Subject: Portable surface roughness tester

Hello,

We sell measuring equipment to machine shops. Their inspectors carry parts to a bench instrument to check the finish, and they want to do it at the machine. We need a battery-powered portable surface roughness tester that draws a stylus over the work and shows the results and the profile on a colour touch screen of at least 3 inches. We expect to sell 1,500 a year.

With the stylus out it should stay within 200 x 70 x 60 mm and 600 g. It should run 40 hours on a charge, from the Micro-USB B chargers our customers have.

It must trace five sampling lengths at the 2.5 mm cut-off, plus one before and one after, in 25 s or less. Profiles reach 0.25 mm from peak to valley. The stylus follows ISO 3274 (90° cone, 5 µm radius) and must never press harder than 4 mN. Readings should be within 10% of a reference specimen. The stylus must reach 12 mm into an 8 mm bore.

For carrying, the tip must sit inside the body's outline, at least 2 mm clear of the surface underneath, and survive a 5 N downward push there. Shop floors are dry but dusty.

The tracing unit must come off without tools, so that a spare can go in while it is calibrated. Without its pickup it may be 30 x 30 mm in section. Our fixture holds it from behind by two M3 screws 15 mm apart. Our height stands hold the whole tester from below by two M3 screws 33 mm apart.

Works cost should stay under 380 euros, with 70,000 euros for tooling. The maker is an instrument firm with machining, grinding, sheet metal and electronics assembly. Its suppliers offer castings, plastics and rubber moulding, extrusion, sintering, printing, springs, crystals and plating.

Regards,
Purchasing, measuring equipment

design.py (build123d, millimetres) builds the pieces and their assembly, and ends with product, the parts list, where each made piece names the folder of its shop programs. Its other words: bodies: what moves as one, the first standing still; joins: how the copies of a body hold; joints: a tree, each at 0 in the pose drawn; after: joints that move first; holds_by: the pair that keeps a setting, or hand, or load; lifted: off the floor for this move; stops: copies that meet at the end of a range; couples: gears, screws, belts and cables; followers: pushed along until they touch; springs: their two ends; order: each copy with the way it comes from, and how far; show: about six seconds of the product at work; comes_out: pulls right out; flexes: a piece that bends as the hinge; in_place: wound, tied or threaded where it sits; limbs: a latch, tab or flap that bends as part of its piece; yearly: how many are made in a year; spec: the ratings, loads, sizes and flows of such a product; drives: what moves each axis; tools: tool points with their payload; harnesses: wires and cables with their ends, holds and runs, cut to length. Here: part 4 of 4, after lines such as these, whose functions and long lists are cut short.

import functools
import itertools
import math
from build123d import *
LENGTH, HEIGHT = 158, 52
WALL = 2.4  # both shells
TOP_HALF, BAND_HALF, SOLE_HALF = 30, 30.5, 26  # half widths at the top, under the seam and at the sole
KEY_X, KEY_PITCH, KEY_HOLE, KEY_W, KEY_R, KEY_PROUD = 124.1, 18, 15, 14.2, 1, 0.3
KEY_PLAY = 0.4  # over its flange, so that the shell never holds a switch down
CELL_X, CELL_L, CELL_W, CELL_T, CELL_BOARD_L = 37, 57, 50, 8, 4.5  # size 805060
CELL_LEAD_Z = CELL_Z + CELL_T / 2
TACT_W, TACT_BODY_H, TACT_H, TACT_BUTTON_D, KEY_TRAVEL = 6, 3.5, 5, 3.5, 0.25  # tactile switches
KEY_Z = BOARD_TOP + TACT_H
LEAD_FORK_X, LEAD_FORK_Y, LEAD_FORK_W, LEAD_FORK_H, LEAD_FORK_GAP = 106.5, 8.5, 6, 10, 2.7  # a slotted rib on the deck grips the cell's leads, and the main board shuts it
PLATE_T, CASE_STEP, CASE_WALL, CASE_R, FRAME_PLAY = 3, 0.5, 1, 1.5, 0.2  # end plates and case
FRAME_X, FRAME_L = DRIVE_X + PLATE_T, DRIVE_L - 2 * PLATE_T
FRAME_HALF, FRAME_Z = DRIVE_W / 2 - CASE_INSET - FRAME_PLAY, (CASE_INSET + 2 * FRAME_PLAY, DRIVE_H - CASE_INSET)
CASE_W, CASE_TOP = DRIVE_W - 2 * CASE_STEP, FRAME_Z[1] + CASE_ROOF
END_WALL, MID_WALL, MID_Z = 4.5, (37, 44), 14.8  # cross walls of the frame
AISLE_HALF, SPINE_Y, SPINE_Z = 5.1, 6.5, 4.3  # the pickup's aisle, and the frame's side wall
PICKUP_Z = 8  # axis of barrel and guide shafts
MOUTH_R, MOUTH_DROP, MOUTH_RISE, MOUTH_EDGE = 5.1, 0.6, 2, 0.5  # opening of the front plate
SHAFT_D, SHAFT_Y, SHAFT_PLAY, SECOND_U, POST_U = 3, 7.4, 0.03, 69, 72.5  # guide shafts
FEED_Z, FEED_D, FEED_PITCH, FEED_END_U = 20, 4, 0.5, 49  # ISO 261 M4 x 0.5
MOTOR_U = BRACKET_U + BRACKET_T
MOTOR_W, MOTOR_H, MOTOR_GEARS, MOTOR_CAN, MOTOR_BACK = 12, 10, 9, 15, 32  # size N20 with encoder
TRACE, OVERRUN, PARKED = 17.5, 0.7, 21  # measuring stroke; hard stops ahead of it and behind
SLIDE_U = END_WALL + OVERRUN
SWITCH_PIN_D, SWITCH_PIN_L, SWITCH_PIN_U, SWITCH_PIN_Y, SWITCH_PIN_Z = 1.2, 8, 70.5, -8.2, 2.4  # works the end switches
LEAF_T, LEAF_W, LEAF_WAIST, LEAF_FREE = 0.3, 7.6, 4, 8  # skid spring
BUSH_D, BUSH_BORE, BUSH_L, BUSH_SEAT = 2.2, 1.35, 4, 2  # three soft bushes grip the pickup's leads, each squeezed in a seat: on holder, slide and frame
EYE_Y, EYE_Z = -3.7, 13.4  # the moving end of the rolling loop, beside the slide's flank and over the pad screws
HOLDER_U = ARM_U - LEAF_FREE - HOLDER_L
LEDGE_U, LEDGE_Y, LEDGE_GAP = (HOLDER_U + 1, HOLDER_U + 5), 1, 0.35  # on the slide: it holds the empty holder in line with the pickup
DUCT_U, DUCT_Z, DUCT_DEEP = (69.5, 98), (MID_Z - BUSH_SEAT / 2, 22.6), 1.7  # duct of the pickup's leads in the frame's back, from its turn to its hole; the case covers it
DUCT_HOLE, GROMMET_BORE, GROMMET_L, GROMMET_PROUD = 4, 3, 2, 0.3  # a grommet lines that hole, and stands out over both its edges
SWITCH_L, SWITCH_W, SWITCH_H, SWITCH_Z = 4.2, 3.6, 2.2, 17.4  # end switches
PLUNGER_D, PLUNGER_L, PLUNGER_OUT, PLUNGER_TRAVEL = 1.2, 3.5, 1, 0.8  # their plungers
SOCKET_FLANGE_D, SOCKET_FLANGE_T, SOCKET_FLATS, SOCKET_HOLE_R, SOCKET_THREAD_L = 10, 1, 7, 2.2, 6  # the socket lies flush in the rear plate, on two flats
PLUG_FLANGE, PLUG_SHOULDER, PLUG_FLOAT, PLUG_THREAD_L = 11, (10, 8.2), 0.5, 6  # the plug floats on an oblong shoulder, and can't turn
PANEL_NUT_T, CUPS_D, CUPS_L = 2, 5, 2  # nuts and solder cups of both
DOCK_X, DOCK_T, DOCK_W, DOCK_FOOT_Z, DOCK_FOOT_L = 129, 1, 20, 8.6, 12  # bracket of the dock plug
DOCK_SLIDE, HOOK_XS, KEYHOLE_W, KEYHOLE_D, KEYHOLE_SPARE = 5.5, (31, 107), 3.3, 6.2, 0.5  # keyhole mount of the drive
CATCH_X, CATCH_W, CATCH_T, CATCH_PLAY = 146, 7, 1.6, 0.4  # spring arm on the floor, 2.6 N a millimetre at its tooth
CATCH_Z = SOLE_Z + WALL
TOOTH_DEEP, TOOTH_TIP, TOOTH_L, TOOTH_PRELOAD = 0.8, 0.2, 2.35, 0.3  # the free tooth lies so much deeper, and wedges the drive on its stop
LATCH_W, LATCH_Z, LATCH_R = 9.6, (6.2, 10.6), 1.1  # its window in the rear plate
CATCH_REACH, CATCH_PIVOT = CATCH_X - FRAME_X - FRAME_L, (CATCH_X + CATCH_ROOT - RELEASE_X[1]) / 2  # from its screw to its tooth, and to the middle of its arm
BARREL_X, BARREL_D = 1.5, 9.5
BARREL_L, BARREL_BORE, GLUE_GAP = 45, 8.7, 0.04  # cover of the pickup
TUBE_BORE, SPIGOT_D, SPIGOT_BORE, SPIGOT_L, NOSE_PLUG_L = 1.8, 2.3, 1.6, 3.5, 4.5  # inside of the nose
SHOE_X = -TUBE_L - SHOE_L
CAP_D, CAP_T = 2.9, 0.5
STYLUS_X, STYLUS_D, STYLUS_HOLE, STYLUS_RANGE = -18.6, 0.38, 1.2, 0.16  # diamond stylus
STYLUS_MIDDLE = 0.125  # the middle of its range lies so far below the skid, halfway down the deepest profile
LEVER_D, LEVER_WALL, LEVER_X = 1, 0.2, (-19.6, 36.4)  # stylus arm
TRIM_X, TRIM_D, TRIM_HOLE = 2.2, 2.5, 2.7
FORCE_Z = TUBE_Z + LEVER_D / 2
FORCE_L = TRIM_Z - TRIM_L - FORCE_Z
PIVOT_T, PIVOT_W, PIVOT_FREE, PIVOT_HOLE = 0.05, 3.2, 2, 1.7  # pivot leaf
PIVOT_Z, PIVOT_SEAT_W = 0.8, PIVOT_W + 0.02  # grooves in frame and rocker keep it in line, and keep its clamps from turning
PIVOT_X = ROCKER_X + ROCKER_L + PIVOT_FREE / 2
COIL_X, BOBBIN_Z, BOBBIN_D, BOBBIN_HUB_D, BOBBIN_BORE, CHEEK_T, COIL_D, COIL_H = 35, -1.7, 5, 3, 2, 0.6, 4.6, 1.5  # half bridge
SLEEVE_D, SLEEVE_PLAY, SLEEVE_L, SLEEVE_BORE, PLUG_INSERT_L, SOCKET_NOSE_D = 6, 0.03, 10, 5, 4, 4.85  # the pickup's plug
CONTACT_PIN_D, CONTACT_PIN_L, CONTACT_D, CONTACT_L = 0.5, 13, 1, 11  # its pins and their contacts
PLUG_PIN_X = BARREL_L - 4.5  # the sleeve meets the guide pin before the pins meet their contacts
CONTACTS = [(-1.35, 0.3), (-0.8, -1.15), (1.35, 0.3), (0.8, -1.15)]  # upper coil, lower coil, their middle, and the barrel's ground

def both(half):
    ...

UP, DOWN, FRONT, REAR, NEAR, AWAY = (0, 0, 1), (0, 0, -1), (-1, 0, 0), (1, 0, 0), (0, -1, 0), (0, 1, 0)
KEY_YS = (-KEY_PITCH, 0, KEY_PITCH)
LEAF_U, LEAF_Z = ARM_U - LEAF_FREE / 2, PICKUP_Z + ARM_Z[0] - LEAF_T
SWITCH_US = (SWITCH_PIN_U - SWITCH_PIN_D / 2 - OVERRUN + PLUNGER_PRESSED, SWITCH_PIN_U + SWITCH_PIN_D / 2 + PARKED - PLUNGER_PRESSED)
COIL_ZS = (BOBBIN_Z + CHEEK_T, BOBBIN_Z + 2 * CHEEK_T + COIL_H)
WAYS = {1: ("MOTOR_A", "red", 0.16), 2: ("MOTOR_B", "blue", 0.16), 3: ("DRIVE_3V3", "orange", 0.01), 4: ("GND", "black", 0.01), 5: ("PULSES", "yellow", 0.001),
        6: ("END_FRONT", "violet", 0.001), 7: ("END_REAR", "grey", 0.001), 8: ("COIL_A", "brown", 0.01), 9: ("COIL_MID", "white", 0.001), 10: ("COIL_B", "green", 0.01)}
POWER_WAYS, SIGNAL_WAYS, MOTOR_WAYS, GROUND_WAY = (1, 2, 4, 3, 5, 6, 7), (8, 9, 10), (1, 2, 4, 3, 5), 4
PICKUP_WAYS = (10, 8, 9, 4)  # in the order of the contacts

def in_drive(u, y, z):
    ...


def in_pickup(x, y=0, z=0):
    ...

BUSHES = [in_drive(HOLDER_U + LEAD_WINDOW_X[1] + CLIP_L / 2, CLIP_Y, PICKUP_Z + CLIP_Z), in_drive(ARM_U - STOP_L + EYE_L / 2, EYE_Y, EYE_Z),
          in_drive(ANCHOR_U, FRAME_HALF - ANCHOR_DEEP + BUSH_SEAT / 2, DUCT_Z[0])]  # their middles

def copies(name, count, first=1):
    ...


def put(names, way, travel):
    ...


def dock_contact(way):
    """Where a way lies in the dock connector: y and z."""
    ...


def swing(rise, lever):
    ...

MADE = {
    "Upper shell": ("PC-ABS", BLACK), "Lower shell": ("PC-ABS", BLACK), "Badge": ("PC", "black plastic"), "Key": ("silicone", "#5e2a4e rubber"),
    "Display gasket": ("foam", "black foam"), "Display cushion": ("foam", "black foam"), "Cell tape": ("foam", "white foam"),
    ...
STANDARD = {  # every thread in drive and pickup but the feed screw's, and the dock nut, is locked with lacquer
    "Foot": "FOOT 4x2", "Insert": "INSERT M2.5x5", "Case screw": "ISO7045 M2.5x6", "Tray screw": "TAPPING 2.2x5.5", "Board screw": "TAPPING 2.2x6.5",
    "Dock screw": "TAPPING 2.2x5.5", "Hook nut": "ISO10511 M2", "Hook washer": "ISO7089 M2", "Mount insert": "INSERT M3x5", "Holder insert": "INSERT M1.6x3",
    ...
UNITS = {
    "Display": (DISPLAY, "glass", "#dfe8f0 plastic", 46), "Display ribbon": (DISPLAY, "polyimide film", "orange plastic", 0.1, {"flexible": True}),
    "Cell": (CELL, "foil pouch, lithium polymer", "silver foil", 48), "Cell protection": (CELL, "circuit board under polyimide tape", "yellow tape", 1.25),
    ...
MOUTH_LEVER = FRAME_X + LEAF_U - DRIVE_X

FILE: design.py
SKID_SWING = [-swing(LEDGE_GAP, LEAF_U - LEDGE_U[0]), swing(MOUTH_R + MOUTH_RISE - BARREL_D / 2 - 0.04, MOUTH_LEVER)]
CATCH_SWING = swing(TOOTH_DEEP + TOOTH_PRELOAD + 0.4, CATCH_REACH - CATCH_PIVOT)
STYLUS_SWING = swing((SPIGOT_BORE - LEVER_D) / 2 - 0.02, PIVOT_X - LEVER_X[0])  # 0.27 at the tip; STYLUS_RANGE is measured each way from STYLUS_MIDDLE, as far as the lower stop
STYLUS_MEASURES = swing(STYLUS_RANGE - STYLUS_MIDDLE, PIVOT_X - STYLUS_X)  # from the skid's level to the top of the range
FEED_TURN = 360 / FEED_PITCH  # degrees a millimetre
MOTOR_NMM = 15  # at a screw efficiency of 0.2 the rated torque pulls with 38 N
STALL_NMM = 24  # the main board limits the motor to 0.16 A of its 0.4: 60 N on a stop, half the bearing's static rating
CELL_END = CELL_X + CELL_L + CELL_BOARD_L
CUPS_U = FRAME_L + PLATE_T - SOCKET_FLANGE_T - SOCKET_THREAD_L - CUPS_L
ENCODER_U = MOTOR_U + MOTOR_GEARS + MOTOR_CAN + 2


# Wiring. A number in a run is a free length; a point is where the fitter leads the wires

CELL_LEAD_PITCH = 1.4  # as the leads leave the cell's protection board
CELL_FOLD = [67, (118, 11, 33.5), (126, 10.5, 34), (130, 5, 34.5), (125, 0, 35.5), (113, -0.5, 37.3), (109, -4.8, 37.6)]  # an S on the deck: slack to lift the top
DOCK_TIE = (147.5, 10.2, 27)  # on a rear pillar: it takes a pull off the solder cups, and leaves the plug free to float
JACKET_ENDS = {"lower": ((144.3, 2.2, 17), (0.5, 0.85, 0.2)), "upper": ((135.5, -5.5, 23), (0, 0.25, 1))}  # of the screened cable, under shrink sleeves: place and way
CUPS_FAN, HOUSING_FAN, PADS_FAN = 7.3, 13, 8.5  # the last stretches, in which the wires fan out to the dock plug, the crimp housing and the drive board
DOCK_RISE = [15, (146.8, 8, 20.2)]  # from the plug to the tie
DOCK_FOLD = [66, (148, 7.5, 34.5), (149.5, 1.5, 37), (151, -5.5, 34.5), (152, -8.5, 25),
             (149.5, -8.5, 16.5), (143.5, -8, 14), (138, -7, 16.5)]  # two bights: slack to lift the top
SOCKET_BEND = [18, (112.5, -0.5, 18.5), (111.2, -2.8, 21.3), (110, -6, 23.7), (107.5, -8.2, 23.7)]  # behind the encoder's magnet, and through the rear notch
SIGNAL_BEND = [19, (113, -1.5, 16.8), (110.8, -4.8, 19), (109.2, -6.2, 22.2), (106.5, -8.2, 21.5)]  # the same for the coils' ways, under the others
DUCT_Y = FRAME_HALF - BUSH_SEAT / 2
SOCKET_DAB, DUCT_DAB, LUG_DAB = (104.5, -8.2, 23.7), (103, DUCT_Y, DUCT_Z[1]), (112.9, 0, DUCT_Z[1])  # dabs of neutral-cure silicone
MOTOR_LEAD_Y, MOTOR_LEAD_Z, MOTOR_LEAD_R, MOTOR_TAPE_U = -5.3, 24.1, 0.55, 81.5  # the motor's leads lie along the corner of its can, under polyimide tape
MOTOR_BEND = [19, (90, MOTOR_LEAD_Y, MOTOR_LEAD_Z), (84.5, -8.1, 23.6)]  # through their notch
CONTACT_TAIL, HINGE_BOW = 8, 15  # the pickup's leads in the holder's window, and in a slack bow over the skid spring
LOOP = [47, (97, EYE_Y, EYE_Z), (104, 2.4, EYE_Z), (97, *BUSHES[2][1:])]  # it rolls flat under the motor on a radius of 6; parked, 3.5 of its short leg are still straight
DUCT_TURN = [36.5, in_drive(DUCT_U[0] - (DUCT_Z[1] - DUCT_Z[0]) / 2, DUCT_Y, sum(DUCT_Z) / 2), in_drive(DUCT_U[0], DUCT_Y, DUCT_Z[1])]  # round the duct's turn
DUCT_EXIT = [17.5, in_drive(DUCT_U[1] - GROMMET_BORE / 2, DUCT_Y, DUCT_Z[1]), in_drive(DUCT_U[1], SPINE_Y, DUCT_Z[1])]  # through its grommet
PICKUP_BEND = [13, (112.4, -6.5, 22.4), (112.6, -8.3, 20.5)]  # through the rear notch and down to the pads
COIL_TAIL_Y, PIN_WRAP = 0.3, 2  # the coils' ends in the bobbin's notch, and the joints that lie back along the pins
LOWER_BOW, UPPER_BOW = (2.3, (1, 0, -0.5), (-1, 0, -0.25)), (5.2, (1, 0, 0.5), (-0.7, 0, 0.7))  # of those ends: length, and the ways out of coil and joint
GROUND_WELD = (38.7, 1.7, -2.3)  # on the wall of the solder window
HOOK_UP, LOOP_WIRE, WINDING = "AWG32 PTFE", "AWG36 flex PTFE", "AWG45 enamelled brown"


def leads(ways, start, end, size=HOOK_UP):
    return [[net, f"{start}.{way}", f"{end}.{way}", f"{size} {colour}", amps] for way in ways for net, colour, amps in [WAYS[way]]]


def lead_end(copy, pins, out, by="solder", **more):
    """Leads that end singly, each at the point of its way."""
    middle = [round(sum(values) / len(pins), 2) for values in zip(*pins.values())]
    return {"on": copy, "by": by, "at": middle, "out": out, "pins": {str(way): point for way, point in pins.items()}, **more}


def cups(copy, x, out, after):
    """Solder cups of the dock connector, for 1 A and AWG28."""
    return lead_end(copy, {way: (x, *dock_contact(way)) for way in WAYS}, out, amps=1, mm2=0.08, after=after)


def on_pads(ref, out=(1, -0.3, 0)):
    return {"board": "Drive board-1", "ref": ref, "out": out}


def dab(copy, at, along):
    return {"by": "glue", "on": copy, "at": at, "along": along}


def coil_leads(name, coil, ways, wrap, length, coil_out, pin_out):
    """The winding's own two ends, wrapped round their pins and soldered. Their bow lets the bobbin be set."""
    level, pins = COIL_ZS[coil - 1] + COIL_H / 2, [PICKUP_WAYS.index(way) for way in ways]
    tails = {way: in_pickup(COIL_X + COIL_D / 2, y, level) for way, y in zip(ways, both(COIL_TAIL_Y))}
    joints = {way: in_pickup(PLUG_PIN_X + wrap[0], CONTACTS[pin][0], CONTACTS[pin][1] + wrap[1]) for way, pin in zip(ways, pins)}
    return {"name": name, "after": "@coils",
            "ends": {"coil": lead_end(f"Coil-{coil}", tails, coil_out, "lead"), "pins": lead_end(f"Plug pin-{pins[0] + 1}", joints, pin_out)},
            "runs": [["coil", length, "pins"]], "wires": [[WAYS[way][0], f"coil.{way}", f"pins.{way}", WINDING, WAYS[ways[0]][2]] for way in ways]}


CELL_LEADS = {
    "name": "Cell leads", "after": "Cell-1",
    "ends": {"cell": {"on": "Cell protection-1", "by": "lead", "at": (CELL_END, LEAD_FORK_Y, CELL_LEAD_Z), "out": REAR, "row": AWAY, "pitch": CELL_LEAD_PITCH},
             "board": {"board": "Main board-1", "ref": "BT1", "by": "JST PH 3"}},
    "holds": {"fork": {"by": "Lower shell-1", "at": (LEAD_FORK_X, LEAD_FORK_Y, CELL_LEAD_Z), "along": REAR}},
    "runs": [["cell", LEAD_FORK_X - CELL_END, "fork", *CELL_FOLD, "board"]],
    "wires": [["CELL", "cell.1", "board.1", "AWG24 red", 0.5], ["GND", "cell.2", "board.2", "AWG24 black", 0.5], ["THERMISTOR", "cell.3", "board.3", "AWG28 yellow", 0.001]],
}
DOCK_HARNESS = {  # the coils' ways are screened from the motor's; the screen is grounded at the dock only
    "name": "Dock harness", "after": "Dock screw-1",
    "ends": {"dock": cups("Dock plug-1", DOCK_X + PLUG_THREAD_L + CUPS_L, REAR, "Dock nut-1"),
             **{name: {"by": "strip", "at": at, "along": way} for name, (at, way) in JACKET_ENDS.items()},
             "board": {"board": "Main board-1", "ref": "J2", "by": "JST ZH 10"}},
    "holds": {"tie": {"tie": "Lower shell-1", "at": DOCK_TIE, "along": UP}},
    "runs": [["dock", CUPS_FAN, "lower", *DOCK_RISE, "tie", *DOCK_FOLD, "upper", HOUSING_FAN, "board"]],
    "wires": [*leads(POWER_WAYS, "dock", "board"), *leads(SIGNAL_WAYS, "dock", "lower"), *leads(SIGNAL_WAYS, "upper", "board"),
              ["GND", f"dock.{GROUND_WAY}", "lower.screen", HOOK_UP + " black", 0]],
    "cables": [{"kind": "3xAWG32 screened cable", "d": 1.3, "from": "lower", "to": "upper",
                "cores": [[WAYS[way][0], str(way), str(way), *WAYS[way][1:]] for way in SIGNAL_WAYS]}],
}
SOCKET_LEADS = {
    "name": "Socket leads", "after": "Drive board screw-1",
    "ends": {"socket": cups("Drive socket-1", FRAME_X + CUPS_U, FRONT, "Socket nut-1"), "power": on_pads("J1"), "signal": on_pads("J4")},
    "holds": {"dab": dab("Drive board-1", SOCKET_DAB, FRONT)},
    "runs": [["socket", *SOCKET_BEND, "dab", PADS_FAN, "power"], {"via": ["socket", *SIGNAL_BEND, "signal"], "cover": "twisted"}],
    "wires": [*leads(POWER_WAYS, "socket", "power"), *leads(SIGNAL_WAYS, "socket", "signal")],
}
MOTOR_LEADS = {
    "name": "Motor leads", "after": "Drive board screw-1",
    "ends": {"motor": lead_end("Gear motor-1", {way: in_drive(ENCODER_U, MOTOR_LEAD_Y + spot.position.X, MOTOR_LEAD_Z + spot.position.Y)
                                                for way, spot in zip(MOTOR_WAYS, PolarLocations(MOTOR_LEAD_R, len(MOTOR_WAYS)))}, FRONT, "lead"),
             "board": on_pads("J2")},
    "holds": {"tape": {"by": "tape", "on": "Gear motor-1", "at": in_drive(MOTOR_TAPE_U, MOTOR_LEAD_Y, MOTOR_LEAD_Z), "along": FRONT, "after": "Motor screw-1"}},
    "runs": [["motor", ENCODER_U - MOTOR_TAPE_U, "tape", *MOTOR_BEND, "board"]],
    "wires": leads(MOTOR_WAYS, "motor", "board"),
}
PICKUP_LEADS = {  # a twisted four, screened by the grounded frame and case; its bushes are threaded on from the free end
    "name": "Pickup leads", "after": "Drive board screw-1",
    "ends": {"contacts": lead_end("Socket contact-1", {way: in_pickup(BARREL_L + SLEEVE_L / 2 + CONTACT_L, *spot) for way, spot in zip(PICKUP_WAYS, CONTACTS)}, REAR,
                                  after="Socket contact-1"),
             "board": on_pads("J3", (0, -0.3, 1))},
    "holds": {**{name: {"by": bush, "at": at, "along": way, "after": bush}
                 for name, bush, at, way in zip(("holder", "slide", "frame"), copies("Lead bush", 3), BUSHES, (REAR, REAR, FRONT))},
              "duct": dab("Drive frame-1", DUCT_DAB, REAR), "lug": dab("Drive frame-1", LUG_DAB, NEAR)},
    "runs": [["contacts", CONTACT_TAIL, "holder"],
             {"via": ["holder", HINGE_BOW, "slide", *LOOP, "frame", *DUCT_TURN, "duct", *DUCT_EXIT, "lug", *PICKUP_BEND, "board"], "cover": "twisted"}],
    "wires": leads(PICKUP_WAYS, "contacts", "board", LOOP_WIRE),
}
GROUND_PIN = in_pickup(PLUG_PIN_X + PIN_WRAP, *CONTACTS[PICKUP_WAYS.index(GROUND_WAY)])
GROUND_LINK = Vector(GROUND_PIN) - in_pickup(*GROUND_WELD)
BARREL_GROUND = {  # a straight link, of which each joint takes a millimetre
    "name": "Barrel ground", "after": "Plug pin-1",
    "ends": {"frame": lead_end("Pickup frame-1", {GROUND_WAY: in_pickup(*GROUND_WELD)}, tuple(GROUND_LINK), "weld"),
             "pin": lead_end("Plug pin-4", {GROUND_WAY: GROUND_PIN}, tuple(-GROUND_LINK))},
    "runs": [["frame", round(GROUND_LINK.length - 2, 1), "pin"]], "wires": [["GND", f"frame.{GROUND_WAY}", f"pin.{GROUND_WAY}", "AWG32 bare nickel", 0.001]],
}
HARNESSES = [CELL_LEADS, DOCK_HARNESS, SOCKET_LEADS, MOTOR_LEADS, PICKUP_LEADS, BARREL_GROUND,
             coil_leads("Lower coil leads", 1, (8, 9), (0, 0), *LOWER_BOW), coil_leads("Upper coil leads", 2, (10, 9), (PIN_WRAP, CONTACT_PIN_D / 2), *UPPER_BOW)]

product = {
    "name": "Portable surface roughness tester",
    "yearly": 1500,
    "pieces": {
        **{name: {"folder": name.lower().replace(" ", "_"), "material": material, "finish": finish, **dict(*more)} for name, (material, finish, *more) in MADE.items()},
        **{name: {"bought": size} for name, size in STANDARD.items()},
        **{name: {"bought": unit, "material": material, "finish": finish, "grams": grams, **dict(*more)} for name, (unit, material, finish, grams, *more) in UNITS.items()},
        "Trim screw": {"bought": "ISO4026 M2.5x2.5", "finish": "#8a1020 paint"},  # sealed with lacquer once the force is set
    },
    "bodies": {
        "display body": ["Lower shell-1", "Upper shell-1"],
        "drive": ["Drive frame-1", "Drive case-1", "Front plate-1", "Rear plate-1", *copies("End screw", 8), "Drive socket-1", "Socket nut-1", "Main shaft-1", "Second shaft-1",
                  *copies("Drive case screw", 2), "Bearing outer ring-1", "Flanged bearing outer ring-1", "Wave washer-1", "Motor bracket-1", "Gear motor-1",
                  *copies("Motor screw", 2), *copies("Bracket screw", 2), "Lift plate-1", *copies("Lift plate screw", 2), "Drive board-1", *copies("End switch", 2),
                  *copies("Drive board screw", 2), "Lead bush-3", "Lead grommet-1"],
        "feed screw": ["Feed screw-1", "Bearing inner ring-1", "Flanged bearing inner ring-1", *copies("Coupling hub", 2), "Coupling disc-1", *copies("Set screw", 2),
                       "Gear motor shaft-1"],
        "slide": ["Slide-1", "Feed nut-1", "Link pin-1", "Switch pin-1", "Skid spring-1", "Support plate-1", *copies("Support screw", 2), "Pad spring-1", "Pad-1",
                  "Lead clamp-1", "Lead bush-2", *copies("Pad screw", 2)],
        "holder": ["Holder-1", "Guide pin-1", *copies("Holder insert", 2), *copies("Holder screw", 2), "Pickup socket-1", *copies("Socket contact", 4), "Lead bush-1"],
        "pickup": ["Pickup frame-1", "Pickup cover-1", "Pickup nose-1", "Skid shoe-1", "Nose cap-1", "Skid-1", "Pivot leaf-1", "Pivot clamp-2", "Pivot screw-2", "Bobbin-1",
                   *copies("Coil", 2), "Force spring-1", "Trim screw-1", "Plug insert-1", *copies("Plug pin", 4)],
        "stylus": ["Stylus arm-1", "Stylus-1", "Rocker-1", "Rocker pin-1", "Pivot clamp-1", "Pivot screw-1", "Core stem-1", "Core-1"],
        **{f"key {k}": [f"Key-{k}"] for k in (1, 2, 3)},
        **{f"button {k}": [f"Key switch button-{k}"] for k in (1, 2, 3)},
        **{f"plunger {k}": [f"End switch plunger-{k}"] for k in (1, 2)},
    },

    "joins": [
        *[[a + "-1", b + "-1", "glue"] for a, b in (
            ("Badge", "Upper shell"), ("Display gasket", "Upper shell"), ("Display cushion", "Display tray"),
            ("Main shaft", "Drive frame"), ("Second shaft", "Drive frame"), ("Pickup cover", "Pickup frame"), ("Pickup nose", "Pickup cover"), ("Pickup nose", "Pickup frame"),
            ("Skid shoe", "Pickup nose"), ("Nose cap", "Skid shoe"), ("Skid", "Skid shoe"), ("Bobbin", "Pickup frame"), ("Switch pin", "Slide"), ("Guide pin", "Pickup socket"),
            ("Stylus", "Stylus arm"), ("Rocker", "Stylus arm"), ("Rocker pin", "Rocker"), ("Core stem", "Stylus arm"), ("Core", "Core stem"), ("Plug insert", "Pickup frame"))],
        ["Cell protection-1", "Cell-1", "glue"],
        ["Pad-1", "Pad spring-1", "stake"],
        *[[a + "-1", b + "-1", "press"] for a, b in (("Link pin", "Slide"), ("Pickup socket", "Holder"), ("Flanged bearing outer ring", "Drive frame"))],
        ["Lead bush-1", "Holder-1", "snap"], ["Lead bush-2", "Lead clamp-1", "crimp"],
        *[[c, "Drive frame-1", "glue"] for c in ("Lead bush-3", "Lead grommet-1")],  # bedded in neutral-cure silicone
        *[[c, "Lower shell-1", "glue"] for c in copies("Foot", 2) + copies("Cell tape", 2)],
        *[["Cell-1", c, "glue"] for c in copies("Cell tape", 2)],
        *[[c, "Bobbin-1", "glue"] for c in copies("Coil", 2)],  # wound on the bobbin and bonded by their varnish
        *[[c, host + "-1", "press"] for name, count, host in (("Insert", 4, "Upper shell"), ("Mount insert", 2, "Lower shell"), ("Holder insert", 2, "Holder"))
          for c in copies(name, count)],  # knurled, and melted in with a hot tip
        *[[c, "Pickup socket-1", "glue"] for c in copies("Socket contact", 4)],
        *[[c, "Plug insert-1", "glue"] for c in copies("Plug pin", 4)],
        *[[c, "Main board-1", "solder"] for c in (*copies("Key switch", 3), "USB socket-1", "Ribbon socket-1", "Shield can-1", "Cell header-1", "Harness header-1")],
        *[[c, "Drive board-1", "solder"] for c in copies("End switch", 2)],
    ],
    "joints": [
        {"name": "undock", "type": "slide", "on": "display body", "moves": "drive", "at": (HOOK_XS[0], 0, CASE_TOP), "axis": FRONT, "range": [0, DOCK_SLIDE],
         "after": {"catch": CATCH_SWING}, "holds_by": ["Catch-1", "Rear plate-1"]},  # at its front stop the keyholes let the drive go, and it comes out downward
        {"name": "traverse", "type": "slide", "on": "drive", "moves": "slide", "at": in_drive(SLIDE_U, -SHAFT_Y, PICKUP_Z), "axis": REAR, "range": [-OVERRUN, PARKED]},
        {"name": "feed", "type": "hinge", "on": "drive", "moves": "feed screw", "at": in_drive(MID_WALL[0], 0, FEED_Z), "axis": FRONT,
         "range": [-OVERRUN * FEED_TURN, PARKED * FEED_TURN]},
        {"name": "skid lift", "type": "hinge", "on": "slide", "moves": "holder", "at": in_drive(LEAF_U, 0, LEAF_Z + LEAF_T / 2), "axis": AWAY, "range": SKID_SWING,
         "flexes": "Skid spring-1", "lifted": True},  # it rises on the work as the tester stands, and sinks only over a hollow or with the tester lifted
        {"name": "unplug", "type": "slide", "on": "holder", "moves": "pickup", "at": in_pickup(BARREL_L), "axis": FRONT, "range": [0, HOLDER_U + PLATE_T + SLEEVE_L + 1],
         "comes_out": True, "holds_by": ["Socket contact-1", "Plug pin-1"]},
        {"name": "stylus", "type": "hinge", "on": "pickup", "moves": "stylus", "at": in_pickup(PIVOT_X, 0, PIVOT_Z + PIVOT_T / 2), "axis": AWAY, "range": both(STYLUS_SWING),
         "flexes": "Pivot leaf-1", "holds_by": "load", "lifted": True},  # below the skid's sole the tip is in the work's valleys, with the tester standing
        *[{"name": f"{part} {k}", "type": "slide", "on": "display body", "moves": f"{part} {k}", "at": (KEY_X, y, KEY_Z), "axis": DOWN, "range": [top, KEY_TRAVEL]}
          for part, top in (("key", -KEY_PLAY), ("button", 0)) for k, y in enumerate(KEY_YS, 1)],
        *[{"name": f"end switch {k}", "type": "slide", "on": "drive", "moves": f"plunger {k}", "at": in_drive(u, SWITCH_PIN_Y, SWITCH_Z), "axis": way, "range": [0, PLUNGER_TRAVEL]}
          for k, u, way in zip((1, 2), SWITCH_US, (FRONT, REAR))],
    ],
    "stops": [
        {"joint": "undock", "at": 0, "between": ["Rear plate-1", "Lower shell-1"]},
        {"joint": "undock", "at": DOCK_SLIDE, "between": ["Front plate-1", "Upper shell-1"]},
        *[{"joint": "traverse", "at": at, "between": ["Slide-1", "Drive frame-1"]} for at in (-OVERRUN, PARKED)],
        {"joint": "skid lift", "at": SKID_SWING[0], "between": ["Holder-1", "Slide-1"]},
        {"joint": "unplug", "at": 0, "between": ["Pickup frame-1", "Holder-1"]},
        *[{"joint": f"key {k}", "at": -KEY_PLAY, "between": [f"Key-{k}", "Upper shell-1"]} for k in (1, 2, 3)],
    ],
    "couples": [{"follows": "traverse", "drive": "feed", "ratio": FEED_PITCH / 360, "between": ["Feed nut-1", "Feed screw-1"]}],
    "followers": [
        {"joint": "skid lift", "between": ["Holder-1", "Lift plate-1"], "toward": -1},  # the plate bears it only when parked: along the trace the skid lies on the work
        *[{"joint": f"button {k}", "between": [f"Key switch button-{k}", f"Key-{k}"], "toward": -1} for k in (1, 2, 3)],
        *[{"joint": f"end switch {k}", "between": [f"End switch plunger-{k}", "Switch pin-1"], "toward": -1} for k in (1, 2)],
    ],
    "limbs": [{"name": "catch", "of": "Catch-1", "box": [(-CATCH_REACH - 2 * TOOTH_L, -CATCH_W, -2 * WALL), (-CATCH_PIVOT, CATCH_W, LATCH_Z[1])],
               "at": (CATCH_X - CATCH_PIVOT, 0, CATCH_Z + CATCH_T / 2), "axis": AWAY, "range": [0, CATCH_SWING]}],
    "springs": [{"copy": "Force spring-1", "from": ["stylus", in_pickup(TRIM_X, 0, FORCE_Z)], "to": ["pickup", in_pickup(TRIM_X, 0, FORCE_Z + FORCE_L)]}],
    "drives": [{"joint": "feed", "by": ["Gear motor-1", "Gear motor shaft-1"], "rated": MOTOR_NMM / 1000, "peak": STALL_NMM / 1000, "speed": FEED_TURN, "brake": False}],
    "tools": [{"on": "Stylus-1", "at": in_pickup(STYLUS_X, 0, -PICKUP_Z), "payload_kg": 0}],
    # Supplies: the Micro-USB socket, 5 V 0.8 A, feeds the tester and, apart from that, the cell's charger; the cell, 3.7 V, gives 0.06 A on average and 0.4 A with the motor stalled.
    # The main board makes 3.3 V for processor, display and encoder, 3 V for the pickup, and 6 V 0.16 A for the motor.
    # Cell: plus, minus and thermistor leads to the main board. Display: its own ribbon, in the ZIF socket. Keys: switches on the main board.
    # Motor and encoder: bridge and counter input on the main board, by the dock harness, dock plug, drive socket, drive board and five leads.
    # End switches: on the drive board, to two inputs by the same connector.
    # Coils: half bridge on the main board's oscillator and amplifier, by plug pins, contacts, twisted leads in a rolling loop, the drive board and the same connector.
    # Ground: the pickup's barrel by the fourth pin and its lead, the drive's frame by the drive board's screws, and the dock harness's screen, all on way 4.
    "harnesses": HARNESSES,
    "order": [
        {"put": ["Lower shell-1"]},
        put(copies("Mount insert", 2), DOWN, 8),
        put(copies("Foot", 2), DOWN, 5),
        put("Catch-1", UP, 32),  # its tooth is set to a gauge of the rear plate before the nut is drawn up
        put("Catch screw-1", DOWN, 10),
        put("Catch washer-1", UP, 30),
        put("Catch nut-1", UP, 30),
        {"group": "dock", "steps": [{"put": ["Dock bracket-1"]}, put("Dock plug-1", FRONT, 12), put("Dock nut-1", REAR, 14)]},
        put("@dock", UP, 30),
        put(copies("Dock screw", 2), UP, 35),
        put(copies("Hook pin", 2), DOWN, 35),
        put(copies("Hook washer", 2), UP, 10),
        put(copies("Hook nut", 2), UP, 10),
        put(copies("Cell tape", 2), UP, 10),
        put(["Cell-1", "Cell protection-1"], UP, 10),
        {"group": "board", "steps": [{"put": ["Main board-1"]}, *[put([f"Key switch-{k}", f"Key switch button-{k}"], UP, 8) for k in (1, 2, 3)],
                                     put(["USB socket-1", "Ribbon socket-1", "Shield can-1"], UP, 8), put(["Cell header-1", "Harness header-1"], DOWN, 8)]},
        {"group": "top", "steps": [
            {"put": ["Upper shell-1"]}, put(copies("Insert", 4), DOWN, 25), put("Badge-1", UP, 5), put("Display gasket-1", DOWN, 35),
            put(["Display-1", "Display ribbon-1"], DOWN, 35), put("Display cushion-1", DOWN, 35), put("Display tray-1", DOWN, 35), put(copies("Tray screw", 4), DOWN, 35),
            put(copies("Key", 3), DOWN, 35), put("@board", DOWN, 35), put(copies("Board screw", 6), DOWN, 35)]},
        put("@top", UP, 45),  # while it is held so far off, the dock harness is plugged in, and then the cell
        put(copies("Case screw", 4), DOWN, 40),
        {"group": "holder", "steps": [
            {"put": ["Pickup socket-1"]}, put(copies("Socket contact", 4), FRONT, 13), put("Holder-1", REAR, 16), put("Guide pin-1", UP, 5),
            put(copies("Holder insert", 2), DOWN, 6), put("Skid spring-1", DOWN, 6), put(copies("Holder screw", 2), DOWN, 8), put("Lead bush-1", UP, 4)]},
        {"group": "pad", "steps": [{"put": ["Pad spring-1"]}, put("Pad-1", DOWN, 4)]},
        {"group": "slide", "steps": [  # the support screws are drawn up with a feeler of 0.2 between the holder's mouth and the slide
            {"put": ["Slide-1"]}, put("Link pin-1", AWAY, 14), put("Switch pin-1", UP, 14), put("@holder", AWAY, 14), put("Support plate-1", DOWN, 6),
            put(copies("Support screw", 2), DOWN, 8), put("@pad", UP, 14), put("Lead clamp-1", UP, 14), put(copies("Pad screw", 2), UP, 16),
            put("Lead bush-2", REAR, 5), put("Feed nut-1", AWAY, 15)]},
        {"group": "motor", "steps": [
            {"put": ["Motor bracket-1"]}, put(["Gear motor-1", "Gear motor shaft-1"], REAR, 12), put(copies("Motor screw", 2), FRONT, 12), put("Coupling hub-2", FRONT, 6),
            put("Set screw-2", NEAR, 6)]},  # each hub is set with its face level with its shaft's end
        {"group": "switches", "steps": [{"put": ["Drive board-1"]}, *[put([f"End switch-{k}", f"End switch plunger-{k}"], NEAR, 5) for k in (1, 2)]]},
        {"group": "rear end", "steps": [{"put": ["Rear plate-1"]}, put("Drive socket-1", REAR, 12), put("Socket nut-1", FRONT, 10)]},
        {"group": "drive", "steps": [  # all leads are soldered to the drive board before the case goes on
            {"put": ["Drive frame-1"]}, {"put": ["Flanged bearing outer ring-1", "Flanged bearing inner ring-1"], "path": [[-5, 0, 0], [0, 0, 12]]},
            put("@slide", NEAR, 22), put("Main shaft-1", FRONT, 110),
            put("Second shaft-1", REAR, 42), put("Lead grommet-1", AWAY, 5), put("Lead bush-3", AWAY, 4),
            put("Feed screw-1", FRONT, 50), put(["Bearing outer ring-1", "Bearing inner ring-1"], FRONT, 6),
            {"put": ["Coupling hub-1"], "path": [[4.5, 0, 0], [0, 0, 14]]}, put("Set screw-1", UP, 6),
            *[{"put": [name], "path": [[2, 0, 0], [0, 0, 14]]} for name in ("Coupling disc-1", "@motor")], put(copies("Bracket screw", 2), AWAY, 8),
            put("Lift plate-1", DOWN, 5), put(copies("Lift plate screw", 2), DOWN, 8), put("@rear end", REAR, 12), put(copies("End screw", 4, 5), REAR, 8),
            {"put": ["@switches"], "path": [[0, 0, 12]]}, put(copies("Drive board screw", 2), NEAR, 8),
            put("Drive case-1", FRONT, 112), put(copies("Drive case screw", 2), UP, 8),
            put("Wave washer-1", FRONT, 4), put("Front plate-1", FRONT, 5), put(copies("End screw", 4), FRONT, 8)]},
        {"put": ["@drive"], "path": [[-DOCK_SLIDE, 0, 0], [0, 0, -30]]},
        {"group": "lever", "steps": [{"put": ["Stylus arm-1"]}, put("Rocker-1", FRONT, 30), put("Rocker pin-1", DOWN, 4), put("Core stem-1", REAR, 5), put("Core-1", UP, 5)]},
        {"group": "coils", "steps": [{"put": ["Bobbin-1"]}, {"put": copies("Coil", 2), "in_place": "wound"}]},
        {"group": "pickup", "steps": [
            {"put": ["Pickup frame-1"]}, put("Plug insert-1", REAR, 12), put(copies("Plug pin", 4), REAR, 12),
            put("@lever", DOWN, 8), put("Pickup nose-1", FRONT, 28),  # a gauge sleeve centres the arm in the nose while the pivot's screws are drawn up
            put("Pivot leaf-1", UP, 5), put(copies("Pivot clamp", 2), UP, 5), put(copies("Pivot screw", 2), UP, 8),
            put("Skid shoe-1", FRONT, 5), put("Skid-1", DOWN, 5), put("Stylus-1", UP, 14),  # a gauge pin lines up the shoe; a sleeve in its hole holds the stylus upright as the glue sets
            put("@coils", UP, 8),  # the open pickup is wired, balanced and tried before its cover goes on
            put("Pickup cover-1", REAR, 58), put("Force spring-1", UP, 9), put("Trim screw-1", UP, 5), put("Nose cap-1", FRONT, 4)]},
        put("@pickup", FRONT, 60),
    ],
    "show": [
        {"move": {"key 2": KEY_TRAVEL}, "seconds": 0.3}, {"move": {"key 2": 0}, "seconds": 0.3},
        *[{"move": {"feed": TRACE * k / 4 * FEED_TURN, "stylus": STYLUS_MEASURES * (k % 2)}, "seconds": 0.7, "steady": True} for k in (1, 2, 3, 4)],
        {"move": {"feed": PARKED * FEED_TURN}, "seconds": 0.8},
        {"move": {"feed": 0}, "seconds": 2},
    ],
    "spec": {
        "size": [LENGTH - BARREL_X - SHOE_X + CAP_T, 2 * BAND_HALF, HEIGHT], "grams": 500,
        "volts": 3.7, "watts": 0.22, "run_hours": 50, "ip": 30,
        "loads": [{"joint": "stylus", "newtons": 0.004}],
        "mates": [["USB socket-1", "Micro-USB B"], *[[c, "M3"] for c in (*copies("Mount insert", 2), "Drive frame-1")]],
        "work": [{"drive": "feed", "by": "motor", "out": "traverse", "travel": TRACE, "newtons": 3, "rated": MOTOR_NMM}],  # friction of guides, skid and ramp, at 1 mm a second
    },
}
